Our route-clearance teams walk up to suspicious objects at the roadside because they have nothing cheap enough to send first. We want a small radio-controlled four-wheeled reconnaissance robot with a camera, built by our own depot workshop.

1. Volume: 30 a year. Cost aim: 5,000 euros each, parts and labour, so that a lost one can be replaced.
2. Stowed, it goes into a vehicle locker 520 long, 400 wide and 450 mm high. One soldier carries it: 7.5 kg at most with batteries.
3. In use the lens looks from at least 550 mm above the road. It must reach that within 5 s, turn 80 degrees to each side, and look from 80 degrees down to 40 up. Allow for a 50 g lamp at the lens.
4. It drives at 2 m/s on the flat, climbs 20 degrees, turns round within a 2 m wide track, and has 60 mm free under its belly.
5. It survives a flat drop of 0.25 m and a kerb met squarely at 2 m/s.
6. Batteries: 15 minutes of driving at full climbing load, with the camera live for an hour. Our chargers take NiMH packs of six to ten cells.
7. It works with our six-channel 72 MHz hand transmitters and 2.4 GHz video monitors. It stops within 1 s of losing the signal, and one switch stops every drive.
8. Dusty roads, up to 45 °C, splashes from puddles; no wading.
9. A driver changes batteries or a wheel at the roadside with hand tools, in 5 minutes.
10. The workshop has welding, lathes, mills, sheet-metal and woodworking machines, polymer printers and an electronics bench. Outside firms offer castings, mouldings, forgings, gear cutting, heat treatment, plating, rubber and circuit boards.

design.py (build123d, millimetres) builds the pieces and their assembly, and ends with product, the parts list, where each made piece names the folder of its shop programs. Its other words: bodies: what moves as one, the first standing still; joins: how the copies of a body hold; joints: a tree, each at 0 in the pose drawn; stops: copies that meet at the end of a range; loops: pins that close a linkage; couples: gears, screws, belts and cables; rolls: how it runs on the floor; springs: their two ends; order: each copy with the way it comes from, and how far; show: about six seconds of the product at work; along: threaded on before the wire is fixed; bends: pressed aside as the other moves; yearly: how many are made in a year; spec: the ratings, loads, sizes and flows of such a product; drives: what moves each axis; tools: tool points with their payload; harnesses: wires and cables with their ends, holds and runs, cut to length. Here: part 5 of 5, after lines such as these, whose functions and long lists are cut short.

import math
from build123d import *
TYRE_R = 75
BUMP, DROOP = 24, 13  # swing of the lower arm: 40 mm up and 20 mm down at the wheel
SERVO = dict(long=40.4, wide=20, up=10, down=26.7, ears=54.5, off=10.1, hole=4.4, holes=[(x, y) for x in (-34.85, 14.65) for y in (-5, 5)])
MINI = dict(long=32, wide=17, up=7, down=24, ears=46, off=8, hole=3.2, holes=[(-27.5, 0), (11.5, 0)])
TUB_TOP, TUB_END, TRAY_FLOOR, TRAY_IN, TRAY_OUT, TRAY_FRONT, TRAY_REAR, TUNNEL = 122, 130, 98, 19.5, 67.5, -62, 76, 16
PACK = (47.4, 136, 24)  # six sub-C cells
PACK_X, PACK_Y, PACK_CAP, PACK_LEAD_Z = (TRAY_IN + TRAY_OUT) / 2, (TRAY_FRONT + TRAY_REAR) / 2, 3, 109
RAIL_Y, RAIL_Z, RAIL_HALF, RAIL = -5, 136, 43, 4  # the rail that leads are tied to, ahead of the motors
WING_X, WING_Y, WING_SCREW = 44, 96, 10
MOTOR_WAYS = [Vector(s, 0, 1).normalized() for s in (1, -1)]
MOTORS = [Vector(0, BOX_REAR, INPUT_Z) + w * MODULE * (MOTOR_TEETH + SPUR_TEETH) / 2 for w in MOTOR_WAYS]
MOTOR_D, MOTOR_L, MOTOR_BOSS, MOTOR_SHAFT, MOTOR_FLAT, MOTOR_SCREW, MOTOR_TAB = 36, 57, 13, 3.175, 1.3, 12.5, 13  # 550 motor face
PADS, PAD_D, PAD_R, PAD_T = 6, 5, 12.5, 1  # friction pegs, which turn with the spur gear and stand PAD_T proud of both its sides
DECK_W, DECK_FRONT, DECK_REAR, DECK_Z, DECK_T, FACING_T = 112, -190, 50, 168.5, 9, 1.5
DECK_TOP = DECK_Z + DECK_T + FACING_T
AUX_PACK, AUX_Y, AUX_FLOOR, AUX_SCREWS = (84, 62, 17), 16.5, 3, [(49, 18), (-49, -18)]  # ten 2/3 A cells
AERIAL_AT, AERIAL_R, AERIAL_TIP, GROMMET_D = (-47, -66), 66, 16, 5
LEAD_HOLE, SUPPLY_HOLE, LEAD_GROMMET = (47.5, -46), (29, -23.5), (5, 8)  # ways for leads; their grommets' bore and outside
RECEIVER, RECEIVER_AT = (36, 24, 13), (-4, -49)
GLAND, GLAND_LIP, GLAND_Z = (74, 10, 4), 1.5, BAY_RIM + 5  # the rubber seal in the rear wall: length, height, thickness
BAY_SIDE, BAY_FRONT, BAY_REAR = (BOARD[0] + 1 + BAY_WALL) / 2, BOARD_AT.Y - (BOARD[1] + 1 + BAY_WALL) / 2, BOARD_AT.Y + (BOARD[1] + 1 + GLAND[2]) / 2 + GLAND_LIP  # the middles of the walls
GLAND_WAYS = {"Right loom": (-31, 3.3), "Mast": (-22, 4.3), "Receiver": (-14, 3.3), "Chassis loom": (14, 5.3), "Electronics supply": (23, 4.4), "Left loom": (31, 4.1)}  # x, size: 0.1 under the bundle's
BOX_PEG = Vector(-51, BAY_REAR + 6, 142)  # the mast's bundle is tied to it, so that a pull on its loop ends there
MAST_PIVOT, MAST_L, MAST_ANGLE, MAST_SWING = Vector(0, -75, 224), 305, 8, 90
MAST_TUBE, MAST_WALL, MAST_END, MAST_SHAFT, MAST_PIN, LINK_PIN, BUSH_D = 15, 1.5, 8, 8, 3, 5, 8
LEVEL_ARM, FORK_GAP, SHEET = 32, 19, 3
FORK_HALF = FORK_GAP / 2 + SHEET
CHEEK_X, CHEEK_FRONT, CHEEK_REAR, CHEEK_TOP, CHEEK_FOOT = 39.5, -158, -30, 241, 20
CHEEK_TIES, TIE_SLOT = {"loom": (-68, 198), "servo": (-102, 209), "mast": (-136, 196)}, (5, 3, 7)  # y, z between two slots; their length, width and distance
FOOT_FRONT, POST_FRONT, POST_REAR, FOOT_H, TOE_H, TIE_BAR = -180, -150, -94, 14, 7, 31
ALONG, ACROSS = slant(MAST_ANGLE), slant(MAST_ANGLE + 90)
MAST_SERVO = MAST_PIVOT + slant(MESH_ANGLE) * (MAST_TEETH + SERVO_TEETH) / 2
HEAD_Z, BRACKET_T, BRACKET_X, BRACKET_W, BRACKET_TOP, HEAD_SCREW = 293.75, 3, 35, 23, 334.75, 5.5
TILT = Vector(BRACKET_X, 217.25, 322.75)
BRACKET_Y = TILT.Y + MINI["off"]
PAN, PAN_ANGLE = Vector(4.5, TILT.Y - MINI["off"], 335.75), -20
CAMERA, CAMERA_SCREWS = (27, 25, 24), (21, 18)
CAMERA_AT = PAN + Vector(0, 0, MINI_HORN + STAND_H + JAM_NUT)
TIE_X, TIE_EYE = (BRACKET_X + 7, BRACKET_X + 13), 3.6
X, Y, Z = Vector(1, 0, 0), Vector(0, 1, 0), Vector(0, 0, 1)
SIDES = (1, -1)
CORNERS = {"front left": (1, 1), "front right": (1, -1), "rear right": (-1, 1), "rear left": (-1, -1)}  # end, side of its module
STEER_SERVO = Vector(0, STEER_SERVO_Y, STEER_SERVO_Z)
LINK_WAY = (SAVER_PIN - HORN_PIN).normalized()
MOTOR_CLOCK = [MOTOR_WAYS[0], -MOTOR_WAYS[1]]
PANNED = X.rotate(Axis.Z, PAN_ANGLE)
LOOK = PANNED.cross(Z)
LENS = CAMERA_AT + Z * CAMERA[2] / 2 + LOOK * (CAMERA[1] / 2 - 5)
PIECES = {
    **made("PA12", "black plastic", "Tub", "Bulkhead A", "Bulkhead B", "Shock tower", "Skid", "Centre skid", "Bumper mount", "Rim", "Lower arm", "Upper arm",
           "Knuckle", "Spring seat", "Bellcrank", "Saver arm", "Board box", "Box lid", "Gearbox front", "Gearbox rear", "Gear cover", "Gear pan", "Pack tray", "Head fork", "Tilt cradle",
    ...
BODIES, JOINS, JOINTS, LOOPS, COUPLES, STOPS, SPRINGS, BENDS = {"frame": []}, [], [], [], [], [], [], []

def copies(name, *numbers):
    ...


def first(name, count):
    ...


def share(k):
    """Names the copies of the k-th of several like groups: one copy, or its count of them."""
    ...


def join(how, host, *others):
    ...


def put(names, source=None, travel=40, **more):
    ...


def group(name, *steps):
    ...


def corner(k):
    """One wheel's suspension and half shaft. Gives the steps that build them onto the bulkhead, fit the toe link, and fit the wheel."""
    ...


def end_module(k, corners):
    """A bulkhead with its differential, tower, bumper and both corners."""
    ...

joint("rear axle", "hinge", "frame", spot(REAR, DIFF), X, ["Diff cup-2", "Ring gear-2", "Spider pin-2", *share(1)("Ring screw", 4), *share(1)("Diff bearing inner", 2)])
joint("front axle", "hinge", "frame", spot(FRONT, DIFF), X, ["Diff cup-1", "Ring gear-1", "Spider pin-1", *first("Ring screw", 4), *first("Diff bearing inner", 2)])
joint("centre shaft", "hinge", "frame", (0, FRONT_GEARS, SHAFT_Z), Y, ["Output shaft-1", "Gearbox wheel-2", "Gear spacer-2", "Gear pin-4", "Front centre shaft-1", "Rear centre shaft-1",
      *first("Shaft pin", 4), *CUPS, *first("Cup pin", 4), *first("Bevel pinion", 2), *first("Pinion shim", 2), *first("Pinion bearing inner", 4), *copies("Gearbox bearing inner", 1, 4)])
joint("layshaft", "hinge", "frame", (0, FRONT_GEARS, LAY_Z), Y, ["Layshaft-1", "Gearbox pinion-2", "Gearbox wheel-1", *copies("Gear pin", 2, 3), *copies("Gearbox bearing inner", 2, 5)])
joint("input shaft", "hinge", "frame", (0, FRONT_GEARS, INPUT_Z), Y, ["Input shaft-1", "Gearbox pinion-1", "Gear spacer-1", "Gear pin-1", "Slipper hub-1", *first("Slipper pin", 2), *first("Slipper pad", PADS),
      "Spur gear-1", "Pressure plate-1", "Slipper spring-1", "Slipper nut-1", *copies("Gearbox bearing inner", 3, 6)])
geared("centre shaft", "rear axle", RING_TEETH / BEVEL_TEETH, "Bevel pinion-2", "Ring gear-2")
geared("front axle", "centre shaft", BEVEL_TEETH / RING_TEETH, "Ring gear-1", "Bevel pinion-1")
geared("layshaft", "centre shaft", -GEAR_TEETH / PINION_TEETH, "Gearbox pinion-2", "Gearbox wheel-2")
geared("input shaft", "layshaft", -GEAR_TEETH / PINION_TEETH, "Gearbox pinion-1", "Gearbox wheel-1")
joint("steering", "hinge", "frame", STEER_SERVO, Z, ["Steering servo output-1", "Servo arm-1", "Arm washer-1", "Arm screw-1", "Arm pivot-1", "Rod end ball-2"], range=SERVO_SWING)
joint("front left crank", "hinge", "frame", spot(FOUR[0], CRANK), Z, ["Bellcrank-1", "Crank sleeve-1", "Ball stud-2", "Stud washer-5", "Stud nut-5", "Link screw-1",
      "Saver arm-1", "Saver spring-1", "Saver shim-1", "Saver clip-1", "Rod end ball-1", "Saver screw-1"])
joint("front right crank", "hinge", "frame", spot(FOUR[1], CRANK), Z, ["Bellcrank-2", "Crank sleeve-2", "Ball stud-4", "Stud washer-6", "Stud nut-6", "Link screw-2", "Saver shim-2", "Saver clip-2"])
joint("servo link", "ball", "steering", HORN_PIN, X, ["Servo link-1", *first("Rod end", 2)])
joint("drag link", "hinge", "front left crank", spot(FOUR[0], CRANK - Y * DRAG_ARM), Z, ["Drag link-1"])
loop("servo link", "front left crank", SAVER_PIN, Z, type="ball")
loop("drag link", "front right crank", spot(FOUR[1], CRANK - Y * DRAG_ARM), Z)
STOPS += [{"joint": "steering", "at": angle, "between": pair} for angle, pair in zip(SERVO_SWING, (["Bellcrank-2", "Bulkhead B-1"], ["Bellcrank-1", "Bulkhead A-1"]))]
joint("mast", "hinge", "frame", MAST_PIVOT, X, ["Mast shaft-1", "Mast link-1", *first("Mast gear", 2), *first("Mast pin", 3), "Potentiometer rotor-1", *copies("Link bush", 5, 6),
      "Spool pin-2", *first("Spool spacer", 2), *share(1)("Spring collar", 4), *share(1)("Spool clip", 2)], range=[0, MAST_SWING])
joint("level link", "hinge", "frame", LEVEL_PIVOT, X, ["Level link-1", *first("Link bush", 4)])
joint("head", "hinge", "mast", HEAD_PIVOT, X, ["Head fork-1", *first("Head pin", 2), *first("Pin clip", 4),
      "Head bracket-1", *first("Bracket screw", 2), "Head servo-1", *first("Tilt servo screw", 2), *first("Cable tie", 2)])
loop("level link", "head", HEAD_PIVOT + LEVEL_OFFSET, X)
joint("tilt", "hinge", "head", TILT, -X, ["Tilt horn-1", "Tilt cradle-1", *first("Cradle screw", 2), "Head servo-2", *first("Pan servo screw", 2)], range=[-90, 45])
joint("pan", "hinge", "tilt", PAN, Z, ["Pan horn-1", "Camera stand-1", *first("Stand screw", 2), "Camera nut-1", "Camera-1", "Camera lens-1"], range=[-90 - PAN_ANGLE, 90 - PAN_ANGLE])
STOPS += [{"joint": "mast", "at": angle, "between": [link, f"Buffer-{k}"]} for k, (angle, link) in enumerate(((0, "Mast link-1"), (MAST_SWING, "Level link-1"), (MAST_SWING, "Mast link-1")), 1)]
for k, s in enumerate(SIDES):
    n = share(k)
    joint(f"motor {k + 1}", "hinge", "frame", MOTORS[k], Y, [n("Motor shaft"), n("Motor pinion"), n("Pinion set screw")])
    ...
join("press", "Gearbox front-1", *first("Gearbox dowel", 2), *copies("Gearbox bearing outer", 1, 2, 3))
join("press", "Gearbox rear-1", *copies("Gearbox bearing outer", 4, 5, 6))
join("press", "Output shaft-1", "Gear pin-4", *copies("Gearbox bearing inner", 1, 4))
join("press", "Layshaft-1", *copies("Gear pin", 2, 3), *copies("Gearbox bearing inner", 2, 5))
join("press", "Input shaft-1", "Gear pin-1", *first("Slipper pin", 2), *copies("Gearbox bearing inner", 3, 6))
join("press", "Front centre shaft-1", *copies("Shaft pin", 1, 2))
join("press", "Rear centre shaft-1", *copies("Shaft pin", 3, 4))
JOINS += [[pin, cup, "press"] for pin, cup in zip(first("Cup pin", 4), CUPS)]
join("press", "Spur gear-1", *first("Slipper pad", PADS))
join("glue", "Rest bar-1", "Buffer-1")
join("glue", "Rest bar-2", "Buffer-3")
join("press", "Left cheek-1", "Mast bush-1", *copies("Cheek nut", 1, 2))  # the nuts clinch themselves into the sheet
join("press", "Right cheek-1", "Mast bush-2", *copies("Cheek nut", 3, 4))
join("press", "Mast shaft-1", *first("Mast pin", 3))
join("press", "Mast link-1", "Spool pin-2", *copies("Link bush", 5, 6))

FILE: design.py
join("press", "Level link-1", *first("Link bush", 4))
join("glue", "Deck-1", "Receiver-1")  # this and the gasket by double-sided tape
join("glue", "Box lid-1", "Box gasket-1")
join("tie", "Pack strap-1", "Tub-1", *first("Drive pack", 2))  # closed by its hooks and loops
join("tie", "Tray strap-1", "Pack tray-1", "Electronics pack-1")
join("tie", "Head servo-1", *first("Cable tie", 2))

CORNER_STEPS = [corner(k) for k in range(4)]


def box_bearings(source, *numbers):
    return [put([f"Gearbox bearing inner-{n}", f"Gearbox bearing outer-{n}"], source, 20) for n in numbers]


ORDER = [
    *end_module(0, CORNER_STEPS), *end_module(1, CORNER_STEPS),
    group("output shaft", put("Output shaft-1"), put("Gearbox wheel-2", -Y), put("Gear pin-4", Z, 20), put("Gear spacer-2", Y)),
    group("layshaft", put("Layshaft-1"), put("Gearbox pinion-2", -Y, 20), put("Gearbox wheel-1", Y, 20), put(copies("Gear pin", 2, 3), Z, 20)),
    group("input shaft", put("Input shaft-1"), put("Gearbox pinion-1", -Y), put("Gear pin-1", Z, 15), put("Gear spacer-1", -Y, 20)),
    group("spur gear", put("Spur gear-1"), put(first("Slipper pad", PADS), Y, 10)),
    *[group(f"dogbone {k + 1}", put(f"{name} centre shaft-1"), put(share(k)("Shaft pin", 2), X, 15)) for k, name in enumerate(("Front", "Rear"))],
    group("gearbox cover", put("Gearbox rear-1"), *box_bearings(-Y, 4, 5, 6)),
    group("gearbox", put("Gearbox front-1"), *box_bearings(Y, 1, 2, 3), put(first("Gearbox dowel", 2), Y, 10), put("@output shaft", Y), put("@layshaft", Y, 50), put("@input shaft", Y),
          put("@gearbox cover", Y, 60), put("Motor plate-1", Y), put(first("Gearbox screw", 4), Y), put("Drive cup-1", -Y, 15), put("Drive cup-2", Y, 15), put(copies("Cup pin", 2, 3), -Z, 25),
          put("Slipper hub-1", Y), put("Slipper pin-1", Z, 45), *[put([f"Motor-{n}", f"Motor shaft-{n}"], -Y, 60) for n in (1, 2)], put(first("Motor screw", 4), Y, 15),
          put("@spur gear", Y, 30), put("Slipper pin-2", Z, 45), *[put(name, Y, 30) for name in ("Pressure plate-1", "Slipper spring-1", "Slipper nut-1")],
          put(first("Motor pinion", 2), Y, 20), *[put(f"Pinion set screw-{k + 1}", x.cross(Y), 10) for k, x in enumerate(MOTOR_CLOCK)]),
    *[group(f"rod end {k}", put([f"Rod end-{k}", f"Rod end ball-{k}"])) for k in (1, 2)],
    group("servo link", put("Servo link-1"), put("@rod end 1", LINK_WAY, 10), put("@rod end 2", -LINK_WAY, 10)),
    group("idler crank", put("Bellcrank-2"), put("Crank sleeve-2", -Z), put("Saver shim-2", Z, 10), put("Saver clip-2", -X, 20)),
    group("bellcranks", put("Bellcrank-1"), put("Crank sleeve-1", -Z), *[put(f"Saver {name}-1", Z) for name in ("arm", "spring", "shim")], put("Saver clip-1", -X, 20),
          put("@servo link", -Z, 20), put("Saver screw-1", -Z, 30),
          put("Drag link-1", -Z, 10), put("Link screw-1", -Z, 15), put("@idler crank", Z, 10), put("Link screw-2", -Z, 15), put(first("Crank post", 2), Z, 50),
          put("Steering bridge-1", -Z, 15), put(first("Post nut", 2), -Z, 10)),

    put("Tub-1"), put(first("Deck post", 2), Z, 10), put(first("Lower post screw", 2), -Z),
    put(["Steering servo-1", "Steering servo output-1"], Z), put(first("Steering servo screw", 4), Z), *[put(name, -Z, 25) for name in ("Servo arm-1", "Arm washer-1", "Arm screw-1")],
    put("@bellcranks", -Z), put(first("Crank washer", 2), Z, 10), put(first("Crank screw", 2), Z, 15), put("Arm pivot-1", -Z, 25),
    put(["Speed controller-1", "Main switch-1"], Z, 10), put(first("Unit screw", 4), -Z, 30),
    put("@gearbox", Z, 60), put(copies("Side screw", 1, 2), X, 65), put(copies("Side screw", 3, 4), -X, 65),
    put("Gear cover-1", path=[Y * 14, Z * 55]), put("Gear pan-1", Y, 55), put(first("Cover screw", 2), Z, 15),
    put("@dogbone 1", -Y, 170), put("@front module", -Y, 45), put("@dogbone 2", Y, 60), put("@rear module", Y, 45), put(first("Nose screw", 8), Z, 15), put(first("Bridge screw", 2), -Z, 20),
    *[step for steps in CORNER_STEPS for step in steps[1]],
    put("Brace-1", -Z, 30), put("Brace-2", -Z, 30), put(copies("Brace screw", 1, 2, 10, 11), X, 20), put(copies("Brace screw", 4, 5, 7, 8), -X, 20),
    put("Centre skid-1", -Z, 15), put(copies("Brace screw", 3, 12), X, 20), put(copies("Brace screw", 6, 9), -X, 20),
    put("Drive pack-1", path=[Z * 6, X * 55]), put("Drive pack-2", path=[Z * 6, -X * 55]), put("Pack strap-1", in_place="threaded"),

    group("mast link", put("Mast link-1"), put("Link bush-5", X, 10), put("Link bush-6", -X, 10), put("Spool pin-2", X),
          *[put(name, X * s, 20) for k, s in enumerate(SIDES) for name in (f"Spool spacer-{k + 1}", f"Spring collar-{2 * k + 5}", f"Balance spring-{k + 1}", f"Spring collar-{2 * k + 6}")],
          put(copies("Spool clip", 3, 4), Z, 10), put("Mast shaft-1", X, 60), put("Mast gear-1", X, 30), put("Mast gear-2", -X, 30), put(first("Mast pin", 3), ACROSS, 20)),
    group("rest", put("Rest bar-1"), put("Buffer-1", X, 55)),
    group("tail stop", put("Rest bar-2"), put("Buffer-3", X, 55)),
    *[group(f"cheek {k + 1}", put(f"{name} cheek-1"), put(share(k)("Cheek nut", 2), Z, 10), put(f"Mast bush-{k + 1}", -X * s, 10), put([f"{name} mast servo-1", f"Mast servo output-{k + 1}"], Z, 25),
            put(f"{name} mast guard-1", -X * s, 25), put(share(k)("Nut plate", 2), -X * s, 25), put(share(k)("Mast servo screw", 4), X * s, 35),
            *[put(f"{piece}-{k + 1}", -X * s, 10) for piece in ("Servo pinion", "Pinion washer", "Pinion screw")]) for k, (name, s) in enumerate((("Left", 1), ("Right", -1)))],
    group("mast base", put("@cheek 1"), put("@rest", -X, 10), put("@tail stop", -X, 10), put(copies("Bar screw", 1, 5), X, 15), put("@mast link", -X, 15), put("@cheek 2", -X, 25),
          put(copies("Bar screw", 2, 6), -X, 15), put(["Mast potentiometer-1", "Potentiometer rotor-1"], X, 15), put(first("Potentiometer screw", 2), X, 15)),
    group("level link", put("Level link-1"), put(copies("Link bush", 1, 3), X, 10), put(copies("Link bush", 2, 4), -X, 10)),
    group("stop", put("Stop bar-1"), put("Buffer-2", X, 25)),
    group("spring post", put("Mast foot-1"), put("Post plate-1", X, 10), put("Post plate-2", -X, 10), put(first("Plate bolt", 2), X), put(first("Plate nut", 2), -X, 10),
          put("@level link", ALONG, 30), put("Link pin-1", X, 30)),
    group("lid", put("Box lid-1"), put("Box gasket-1", Z, 10)),
    group("camera", put(["Camera-1", "Camera lens-1"])),
    group("head", put("Head fork-1"), put("Head bracket-1", Z, 10), put(first("Bracket screw", 2), Z, 15), put(["Head servo-1", "Tilt horn-1"], -X, 30), put(first("Tilt servo screw", 2), -X, 20),
          put("Tilt cradle-1", -X, 10), put(first("Cradle screw", 2), -X, 30), put(["Head servo-2", "Pan horn-1"], Z, 30), put(first("Pan servo screw", 2), Z, 20),
          put("Camera stand-1", Z, 10), put(first("Stand screw", 2), Z, 25), put("Camera nut-1", Z, 15), put("@camera", Z, 10)),

    group("deck", put("Deck-1"), put("Deck facing-1", Z, 10), put("Aerial grommet-1", Z, 15), put(first("Lead grommet", 3), Z, 15),
          put("Pack tray-1", Z, 10), put(first("Tray screw", 2), Z, 20),
          put("@mast base", Z, 25), put(first("Deck washer", 4), -Z, 15), put(first("Cheek bolt", 4), -Z, 20),
          put("@spring post", path=[-Y * 55, Z * 90]), put(copies("Deck washer", 5, 6), -Z, 10), put(first("Foot screw", 2), -Z, 20), put("Spool pin-1", X, 50),
          *[put(collar, X * s, 15) for k, s in enumerate(SIDES) for collar in share(k)("Spring collar", 2)], put(first("Spool clip", 2), Z, 10),  # each spring is hooked on between its collars
          put("@stop", Z, 20), put("Bar screw-3", X, 15), put("Bar screw-4", -X, 15),
          put("@head", Z), put(first("Head pin", 2), X, 35), put(first("Pin clip", 4), -Y, 12), put(first("Cable tie", 2), in_place="tied"), put("Receiver-1", -Z, 10),
          put("Board box-1", -Z, 15), put("Control board-1", -Z, 25), put(first("Board screw", 4), -Z, 35), put("Lead seal-1", -Z, 15), put("@lid", -Z, 15), put(first("Lid screw", 4), -Z, 25)),
    put("@deck", Z, 30), put(first("Deck screw", 2), Z, 25), put(first("Upper post screw", 2), Z, 20),
    put("Electronics pack-1", path=[Z * 6, Y * 65]), put("Tray strap-1", in_place="threaded"),
    *[step for steps in CORNER_STEPS for step in steps[2]],
]


# ---------------------------------------------------------------- wiring
# Rails
#   14.4 V, 10 A (12 A breaker, which passes the 30 A of a start for some seconds): two drive packs in series, through the main switch to the speed controller
#   12 V, 1.1 A, 2.8 A at the peak (resetting fuse of 2.6 A): electronics pack, XT30, J1, and a transistor that the main switch's second pole opens at J3, so that it stops every drive;
#     the camera (0.17 A) hangs on it at J5, behind a resetting fuse of 0.5 A
#   6 V, 1.5 A, 4.5 A at stall: the board's 5 A step-down converter, for the two mast servos; each lies behind a resetting fuse of 1.1 A, which a stall trips
#   6 V, 1 A, 3 A with all stalled: the speed controller's 3 A servo supply at J3, for steering, tilt and pan; those of the head lie behind a resetting fuse of 1.5 A
#   5 V, 30 mA: the board's regulator, for the microcontroller, the receiver and the potentiometer
# Drives and sensors
#   motors: speed controller (30 A, with brake), by "Motors"; its pulses come from J3 by "Chassis loom" and "Throttle"
#   steering servo: J3, "Chassis loom" and "Steering". The deck lifts off with all its wiring once this loom's two plugs, at the robot's left side, are parted
#   mast servos: J7 and J6, "Left loom" and "Right loom", with a plug on each cheek. They have no position loops to fight each other with:
#     the microcontroller closes one loop on the mast's potentiometer (J7) and gives both the same speed. It limits their current, and ends their pulses at either stop,
#     when the reading stands still for half a second, and when it leaves the mast's range, as it does if any of the three wires breaks
#   tilt servo, pan servo and camera: J5, which latches, "Mast" and "Head", which part at a plug;  receiver: J2, "Receiver"
def socket(ref):
    return {"board": "Control board-1", "ref": ref}


def end(copy, by, point, out, row=X, **more):
    return {"on": copy, "by": by, "at": Vector(point), "out": out, "row": row, **more}


def tie(copy, point, along, **more):
    return {"tie": copy, "at": Vector(point), "along": along, **more}


def servo_wires(signal, to, amps, gauge=24, pin=1, supply="+6V", source="board"):
    return [[net, f"{source}.{pin + k}", f"{to}.{k + 1}", f"AWG{gauge} silicone {colour}", load]
            for k, (net, colour, load) in enumerate(((signal, "grey", 0.01), (supply, "red", amps), ("GND", "black", amps)))]


def gland(name):
    return {"by": "Lead seal-1", "at": Vector(GLAND_WAYS[name][0], BAY_REAR, GLAND_Z), "along": Y, "after": "Lead seal-1"}


def cheek_tie(s, which, off):
    return tie(f"{SIDE_NAMES[s]} cheek-1", (s * (CHEEK_X + SHEET + off), *CHEEK_TIES[which]), Y)


def run(*via, cover="sleeve", **more):
    return {"via": list(via), "cover": cover, **more}


def pack_plug(s, out, mates):
    return end(f"Drive pack-{SIDES.index(s) + 1}", "XT60", (s * PACK_X, *PACK_PLUG), out, X, mates=mates, keyed="alike: either pack fits either plug")


def pack_leads(s, plus, minus):
    """A drive pack's own leads: out of its front end, and back over its top."""
    return {"name": f"{SIDE_NAMES[s]} pack", "after": "Pack strap-1",
            "ends": {"pack": end(f"Drive pack-{SIDES.index(s) + 1}", "lead", (s * PACK_X, PACK_Y - PACK[1] / 2, PACK_LEAD_Z), -Y), "plug": pack_plug(s, -Y, f"Traction.{SIDE_NAMES[s].lower()}")},
            "runs": [["pack", 46, (s * PACK_X, -75, 120), "plug"]],
            "wires": [[plus, "pack.1", "plug.1", "AWG14 silicone red", 10], [minus, "pack.2", "plug.2", "AWG14 silicone black", 10]]}


def mast_drive(s, ref):
    """The loom from the board up to one cheek, and the lead of the servo that plugs into it there. The left one also serves the potentiometer."""
    name, x, (hole_x, hole_y) = SIDE_NAMES[s], s * (CHEEK_X + SHEET + 2.5), LEAD_HOLE
    (_, low), (tie_y, high) = CHEEK_TIES["loom"], CHEEK_TIES["servo"]
    mouth, outlet = (s * (CHEEK_X + SHEET + 3.6), -96, low), MAST_SERVO + Vector(s * (CHEEK_X + SERVO_LEAD[1]), SERVO_LEAD[0])
    loom = {"name": f"{name} loom", "after": "Board screw-4",
            "ends": {"board": socket(ref), "socket": end(f"{name} cheek-1", "JST SM 3", mouth, Y, Z, mates=f"{name} mast servo.plug", fitted_in_place=True)},
            "holds": {"seal": gland(f"{name} loom"), "cheek": cheek_tie(s, "loom", 2.4)},
            "runs": [run("board", 32, "seal", 95, (s * 34, -56, GLAND_Z), (s * hole_x, hole_y, DECK_Z - 4), (s * hole_x, hole_y, DECK_TOP + 4), (s * hole_x, -55, low), "cheek"), ["cheek", 17, "socket"]],
            "wires": servo_wires(f"MAST_{name[0]}", "socket", 0.75, supply=f"+6V_{name[0]}")}
    if s > 0:
        loom["ends"]["angle"] = end("Mast potentiometer-1", "solder", MAST_PIVOT + Vector(CHEEK_X + SHEET + 3.5, 0, -10.5), -Z, Y)
        loom["runs"].append(["cheek", 20, "angle"])
        loom["wires"] += [[net, f"board.{k + 3}", f"angle.{k}", f"AWG26 silicone {colour}", 0.001] for k, (net, colour) in enumerate((("+5V", "red"), ("ANGLE", "blue"), ("GND", "black")), 1)]
    return [loom, {"name": f"{name} mast servo", "after": "Board screw-4",
                   "ends": {"plug": end(f"{name} cheek-1", "JST SM 3", mouth, -Y, Z, mates=f"{name} loom.socket"), "unit": end(f"{name} mast servo-1", "lead", outlet, Y, Z)},
                   "holds": {"cheek": cheek_tie(s, "servo", 1.7)},
                   "runs": [run("plug", 29, (x, tie_y - 14, (low + high) / 2), "cheek", 50, (x, -92, high + 8), (s * 53, -91, outlet.Z), "unit", cover="bonded")],
                   "wires": servo_wires(f"MAST_{name[0]}", "unit", 0.75, supply=f"+6V_{name[0]}", source="plug")}]


def on_mast(along, aside=0, under=0):
    return MAST_PIVOT + ALONG * along + X * aside - ACROSS * under


CONTROLLER_FACE, SWITCH_FACE, UNIT_Z = WING_Y - 14, WING_Y - 10, TUB_TOP + 9
SERVO_LEAD = SERVO["long"] / 2 - SERVO["off"], SERVO["down"] - 3  # from the output: along the case, toward its bottom
MINI_LEAD = MINI["long"] / 2 + MINI["off"], MINI["down"] - 4
SIDE_NAMES = {1: "Left", -1: "Right"}
PACK_PLUG, SUPPLY_PLUG, THROTTLE_PLUG, STEERING_PLUG = (-47, 131), (0, -24, 188), (26, -32, 145), (25, -36, 134)  # where flying plugs meet
DRIVE_WIRES = [("THROTTLE", "AWG22 silicone grey", 0.01), ("+6V", "AWG22 silicone red", 1), ("GND", "AWG22 silicone black", 1), ("ON", "AWG24 silicone blue", 0.001), ("GND", "AWG24 silicone black", 0.001)]
BESIDE_TUBE, TIE_Z = MAST_TUBE / 2 + 2.6, TILT.Z - MINI["wide"] / 2 - TIE_EYE / 2
HEAD_PLUG = on_mast(185, under=MAST_TUBE / 2 + 4)
HEAD_WIRES = [*servo_wires("TILT", "tilt", 0.25, 26, 1, "+6V_HEAD", "plug"), *servo_wires("PAN", "pan", 0.25, 26, 4, "+6V_HEAD", "plug"),
              ["+12V_CAM", "plug.7", "camera.1", "AWG26 silicone red", 0.17], ["GND", "plug.8", "camera.2", "AWG26 silicone black", 0.17]]
AERIAL_FOOT = Vector(*AERIAL_AT, DECK_TOP)
AERIAL_CENTRE = Vector(AERIAL_AT[0] + 2 - AERIAL_R, AERIAL_AT[1], 163)

HARNESSES = [
    pack_leads(1, "MIDDLE", "0V"), pack_leads(-1, "+14V4", "MIDDLE"),
    {"name": "Traction", "after": "Pack strap-1",
     "ends": {"left": pack_plug(1, Y, "Left pack.plug"), "right": pack_plug(-1, Y, "Right pack.plug"),
              "switch": end("Main switch-1", "spade 6.3", (-WING_X - 8, SWITCH_FACE, UNIT_Z), -Y), "controller": end("Speed controller-1", "lead", (WING_X + 13, CONTROLLER_FACE, UNIT_Z), -Y)},
     "holds": {"rail": tie("Tub-1", (0, RAIL_Y - RAIL / 2 - 2.2, RAIL_Z - 1), X)},
     "runs": [run("switch", 118, (-50, 20, 128), "right", cover="shrink"), ["right", 60, (-32, -14, 131), "rail", 60, (32, -14, 131), "left"], ["left", 125, (55, 20, 128), "controller"]],
     "wires": [["+14V4", "right.1", "switch.1", "AWG14 silicone red", 10], ["MIDDLE", "left.1", "right.2", "AWG14 silicone black", 10], ["0V", "controller.1", "left.2", "AWG14 silicone black", 10]]},
    {"name": "Switched supply", "after": "Pack strap-1",
     "ends": {"switch": end("Main switch-1", "solder", (-WING_X, 2 * WING_Y - SWITCH_FACE, UNIT_Z), Y), "controller": end("Speed controller-1", "lead", (WING_X - 17, WING_Y + 10, UNIT_Z), -X, Y)},
     "runs": [["switch", 85, (-30, 121, 132), (0, 119, 131), "controller"]], "wires": [["+14V4 ON", "switch.1", "controller.1", "AWG14 silicone red", 10]]},
    {"name": "Motors", "after": "Pack strap-1",
     "ends": {"controller": end("Speed controller-1", "lead", (WING_X + 1, CONTROLLER_FACE, UNIT_Z + 2), -Y),
              **{f"{name}{pole}": end(f"Motor-{k + 1}", "solder", MOTORS[k] - Y * (MOTOR_L + 5) + MOTOR_WAYS[k].cross(Y) * s * MOTOR_TAB, -Y)
                 for k, name in enumerate(("left", "right")) for pole, s in zip("+-", SIDES)}},
     "holds": {name: tie("Tub-1", (x, RAIL_Y, RAIL_Z + RAIL / 2 + 4.6), X) for name, x in (("rail end", RAIL_HALF - 4), ("rail", 5))},
     "runs": [["controller", 106, (49, 40, 134), (56, 10, 141), "rail end", 34, "rail"], ["rail end", 47, (16, -3, 155), "left+"], ["rail end", 23, "left-"],
              ["rail", 47, (-22, -4, 142), "right+"], ["rail", 37, (-8, -3, 152), "right-"]],
     "wires": [[f"MOTOR{tab[-1]}", f"controller.{k}", f"{tab}.1", f"AWG16 silicone {'red' if '+' in tab else 'black'}", 5] for k, tab in enumerate(("left+", "right+", "left-", "right-"), 1)]},
    {"name": "Throttle", "after": "Pack strap-1",
     "ends": {"plug": end("Deck post-2", "Micro-Fit 2x3", THROTTLE_PLUG, Y, mates="Chassis loom.drive", after="Upper post screw-2"),
              "controller": end("Speed controller-1", "lead", (WING_X - 12, CONTROLLER_FACE, TUB_TOP + 4), -Y), "switch": end("Main switch-1", "solder", (-WING_X + 11, SWITCH_FACE, TUB_TOP + 4), -Y)},
     "holds": {name: {"by": "tape", "on": "Tub-1", "at": Vector(s * TUNNEL, 18, TUB_TOP + 1.5), "along": Y} for s, name in SIDE_NAMES.items()},
     "runs": [run("plug", 55, (24, -5, 130), "Left", 68, (26, 50, 125), "controller", cover="bonded"), run("plug", 70, (12, -15, 134), (4, -5, 128), "Right", 74, (-26, 50, 125), "switch", cover="bonded")],
     "wires": [[net, f"plug.{k}", to, wire, amps] for k, ((net, wire, amps), to) in enumerate(zip(DRIVE_WIRES, ("controller.1", "controller.2", "controller.3", "switch.1", "switch.2")), 1)]},
    {"name": "Steering", "after": "Pack strap-1",
     "ends": {"plug": end("Deck post-2", "JST SM 3", STEERING_PLUG, Y, Z, mates="Chassis loom.steering", after="Upper post screw-2"),
              "unit": end("Steering servo-1", "lead", STEER_SERVO + Vector(0, -SERVO_LEAD[0], SERVO_LEAD[1]), -Y)},
     "holds": {"rail": tie("Tub-1", (-7, RAIL_Y - RAIL / 2 - 1.6, RAIL_Z + 3), X)},
     "runs": [run("unit", 90, (-6, -67, 144), (-14, -62, 142), (-22, -32, 141), "rail", 42, (14, -13, 141), "plug", cover="bonded")],
     "wires": servo_wires("STEER", "unit", 0.5, 22, source="plug")},
    # The board's leads are plugged on the bench, with the deck on its side and the box open
    {"name": "Chassis loom", "after": "Board screw-4",
     "ends": {"board": socket("J3"), "drive": end("Deck post-2", "Micro-Fit 2x3", THROTTLE_PLUG, -Y, mates="Throttle.plug", after="Upper post screw-2"),
              "steering": end("Deck post-2", "JST SM 3", STEERING_PLUG, -Y, Z, mates="Steering.plug", after="Upper post screw-2")},
     "holds": {"seal": gland("Chassis loom")},
     "runs": [["board", 47, "seal"], run("seal", 40, "drive"), run("seal", 37, "steering")],
     "wires": [*[[net, f"board.{k}", f"drive.{k}", wire, amps] for k, (net, wire, amps) in enumerate(DRIVE_WIRES, 1)], *servo_wires("STEER", "steering", 0.5, 22, 6)]},
    {"name": "Receiver", "after": "Board screw-4",
     "ends": {"board": socket("J2"), "unit": end("Receiver-1", "lead", (GLAND_WAYS["Receiver"][0], RECEIVER_AT[1], DECK_Z - RECEIVER[2]), -Z)},
     "holds": {"seal": gland("Receiver")}, "runs": [["board", 32, "seal"], run("seal", 29, "unit")], "wires": servo_wires("PPM", "unit", 0.02, supply="+5V")},
    {"name": "Electronics supply", "after": "Board screw-4",
     "ends": {"board": socket("J1"), "socket": end("Deck facing-1", "XT30", SUPPLY_PLUG, X, Y, mates="Electronics pack.plug", after="Tray strap-1", fitted_in_place=True)},
     "holds": {"seal": gland("Electronics supply")}, "runs": [["board", 47, "seal"], run("seal", 95, (27, -40, 155), (*SUPPLY_HOLE, DECK_Z), (*SUPPLY_HOLE, DECK_TOP + 2), "socket")],
     "wires": [["VBAT", "board.1", "socket.1", "AWG20 silicone red", 1.1], ["GND", "board.2", "socket.2", "AWG20 silicone black", 1.1]]},
    {"name": "Electronics pack", "after": "Tray strap-1",
     "ends": {"pack": end("Electronics pack-1", "lead", (-28, AUX_Y - AUX_PACK[1] / 2, DECK_TOP + AUX_FLOOR + 9), -Y), "plug": end("Deck facing-1", "XT30", SUPPLY_PLUG, -X, Y, mates="Electronics supply.socket")},
     "runs": [["pack", 25, "plug"]], "wires": [["VBAT", "pack.1", "plug.1", "AWG20 silicone red", 1.1], ["GND", "pack.2", "plug.2", "AWG20 silicone black", 1.1]]},
    *mast_drive(1, "J7"), *mast_drive(-1, "J6"),
    {"name": "Mast", "after": "Board screw-4",
     "ends": {"board": socket("J5"), "socket": end("Mast link-1", "Micro-Fit 2x4", HEAD_PLUG, -ALONG, mates="Head.plug")},
     "holds": {"seal": gland("Mast"), "peg": tie("Board box-1", BOX_PEG + Y * 5.5, X, after="Lead seal-1"), "cheek": cheek_tie(-1, "mast", 2.6),
               "post front": tie("Post plate-2", (-FORK_HALF - 2.6, POST_FRONT + 17, DECK_TOP + TIE_BAR), Y), "post rear": tie("Post plate-2", (-FORK_HALF - 2.6, POST_REAR - 17, DECK_TOP + TIE_BAR), Y),
               "mast foot": tie("Mast link-1", on_mast(70, aside=-BESIDE_TUBE), ALONG), "mast middle": tie("Mast link-1", on_mast(145, under=BESIDE_TUBE), ALONG)},
     "runs": [["board", 50, "seal"],
              {"via": ["seal", 40, (-30, -60, 145), "peg", 124, (-62, -62, 145), (-69, -66, 160), (-64, -75, 177), (-55, -92, 190), (-52, -114, 194),  # behind the sweep of the steered tyre
                       "cheek", 94, (-45, -156, 197), (-32, -168, 201), (-18, -156, 207), "post front", 22, "post rear", 122, (-16, -75, 215), (-16, -47, 220), (-14, -36, 226),
                       "mast foot", 79, on_mast(105, -9.5, 9.5), "mast middle", 33, "socket"], "cover": "braid"}],
     "wires": [[net, f"board.{k}", f"socket.{k}", wire, amps] for k, (net, _, _, wire, amps) in enumerate(HEAD_WIRES, 1)]},
    {"name": "Head", "after": "Bracket screw-2",
     "ends": {"plug": end("Mast link-1", "Micro-Fit 2x4", HEAD_PLUG, ALONG, mates="Mast.socket", after="Board screw-4"), "tilt": end("Head servo-1", "lead", TILT + Vector(MINI_LEAD[1], MINI_LEAD[0]), Y, Z, pitch=1.6),
              "pan": end("Head servo-2", "lead", PAN + Vector(0, MINI_LEAD[0], -MINI_LEAD[1]), Y), "camera": end("Camera-1", "lead", CAMERA_AT - LOOK * CAMERA[1] / 2 + Z * 4 - PANNED * 4, -LOOK, PANNED)},
     "holds": {"mast top": tie("Mast link-1", on_mast(MAST_L - 45, under=BESIDE_TUBE), ALONG, after="Cable tie-2"), "fork": tie("Head fork-1", (6, BRACKET_Y + BRACKET_W / 2 + 2.6, HEAD_Z - 2), Z),
               **{f"servo {k + 1}": {"by": f"Cable tie-{k + 1}", "at": Vector(x, BRACKET_Y, TIE_Z), "along": X} for k, x in enumerate(TIE_X)}},
     "runs": [{"via": ["plug", 68, "mast top", 96, on_mast(MAST_L + 8, 2, 14), "fork"], "cover": "braid"},
              {"via": ["fork", 61, (6, 239.75, 302.25), (25, 239.75, 301.25), (28, BRACKET_Y + 1, 304.25), (29, BRACKET_Y, TIE_Z), "servo 1", 6, "servo 2", 75,
                       (55, 225.75, TIE_Z), (56, 226.75, 303.75), (63, 229.75, 298.75), (70, 233.75, 302.75), (71, 239.75, 311.75), (64, 249.75, 318.75), (55, 250.75, TILT.Z), "tilt"], "cover": "sleeve", "dressed": True},
              {"via": ["fork", 86, (5, 254.75, 312.25), (4, 252.75, 326.25), "pan"], "cover": "twisted"},
              {"via": ["fork", 140, (1, 259.75, 315.25), (0, 272.75, 345.25), (2, 252.75, 370.25), "camera"], "cover": "twisted"}],
     "wires": HEAD_WIRES},
    # The aerial arches by its own stiffness and weight; here it is dressed to that arch
    {"name": "Aerial", "after": "Receiver-1",
     "ends": {"receiver": end("Receiver-1", "lead", (RECEIVER_AT[0] - RECEIVER[0] / 2, RECEIVER_AT[1] - 9, DECK_Z - 8), -X, Y),
              "tip": {"by": "open", "at": Vector(AERIAL_CENTRE.X - AERIAL_R, AERIAL_AT[1], AERIAL_TIP), "out": Z}},
     "holds": {"grommet": {"by": "Aerial grommet-1", "at": Vector(*AERIAL_AT, (DECK_Z + DECK_TOP) / 2), "along": Z}},
     "runs": [{"via": ["receiver", 38, (*AERIAL_AT, DECK_Z - 8), "grommet", 344, AERIAL_FOOT + Z * 6, *[AERIAL_CENTRE + (X * AERIAL_R).rotate(Axis.Y, -a) for a in range(30, 181, 10)], "tip"], "dressed": True}],
     "wires": [["AERIAL", "receiver.1", "tip.1", "AWG22 white", 0]]},
]

RUN, LEVEL = 270, {f"{name} suspension": 0 for name in CORNERS}

product = {
    "name": "Wheeled reconnaissance robot",
    "yearly": 30,
    "pieces": PIECES,
    "bodies": BODIES,
    "joins": JOINS,
    "joints": JOINTS,
    "loops": LOOPS,
    "couples": COUPLES,
    "stops": STOPS,
    "springs": SPRINGS,
    "bends": BENDS,
    "rolls": {"along": -Y, "wheels": [[f"{name} wheel", f"Tyre-{k + 1}"] for k, name in enumerate(CORNERS)]},
    "drives": [
        # Two motors of 0.035 N m through 35.3 to 1 at 85 %; the peak is at the controller's 30 A, just under what the slipper passes.
        # They drive both axles together; one motor and one axle are named
        {"joint": "rear axle", "by": ["Motor-1", "Motor shaft-1"], "rated": 2.1, "peak": 6.3, "speed": 2400},
        {"joint": "steering", "by": ["Steering servo-1", "Steering servo output-1"], "rated": 0.45, "peak": 1.3, "speed": 300},
        # Two servos through 3 to 1 at 90 %, rated at a third of their stall torque on 6 V; one is named
        {"joint": "mast", "by": ["Left mast servo-1", "Mast servo output-1"], "rated": 3.2, "peak": 9.5, "speed": 30},
        {"joint": "tilt", "by": ["Head servo-1", "Tilt horn-1"], "rated": 0.15, "peak": 0.45, "speed": 180},
        {"joint": "pan", "by": ["Head servo-2", "Pan horn-1"], "rated": 0.15, "peak": 0.45, "speed": 180},
    ],
    "tools": [{"on": "Camera-1", "at": LENS, "payload_kg": 0.05}],
    "harnesses": HARNESSES,
    "order": ORDER,
    "show": [
        {"move": {**LEVEL, "roll": math.radians(RUN) * TYRE_R, "rear axle": RUN}, "seconds": 1.5},
        {"move": {**LEVEL, "front left suspension": BUMP - 2}, "seconds": 0.3},
        {"move": LEVEL, "seconds": 0.3},
        {"move": {**LEVEL, "steering": 33}, "seconds": 0.5},
        {"move": {**LEVEL, "steering": 0, "mast": 85}, "seconds": 3},
        {"move": {"pan": 80}, "seconds": 0.6},
        {"move": {"pan": -30, "tilt": -70}, "seconds": 1},
    ],
    "spec": {"grams": 6800},
}
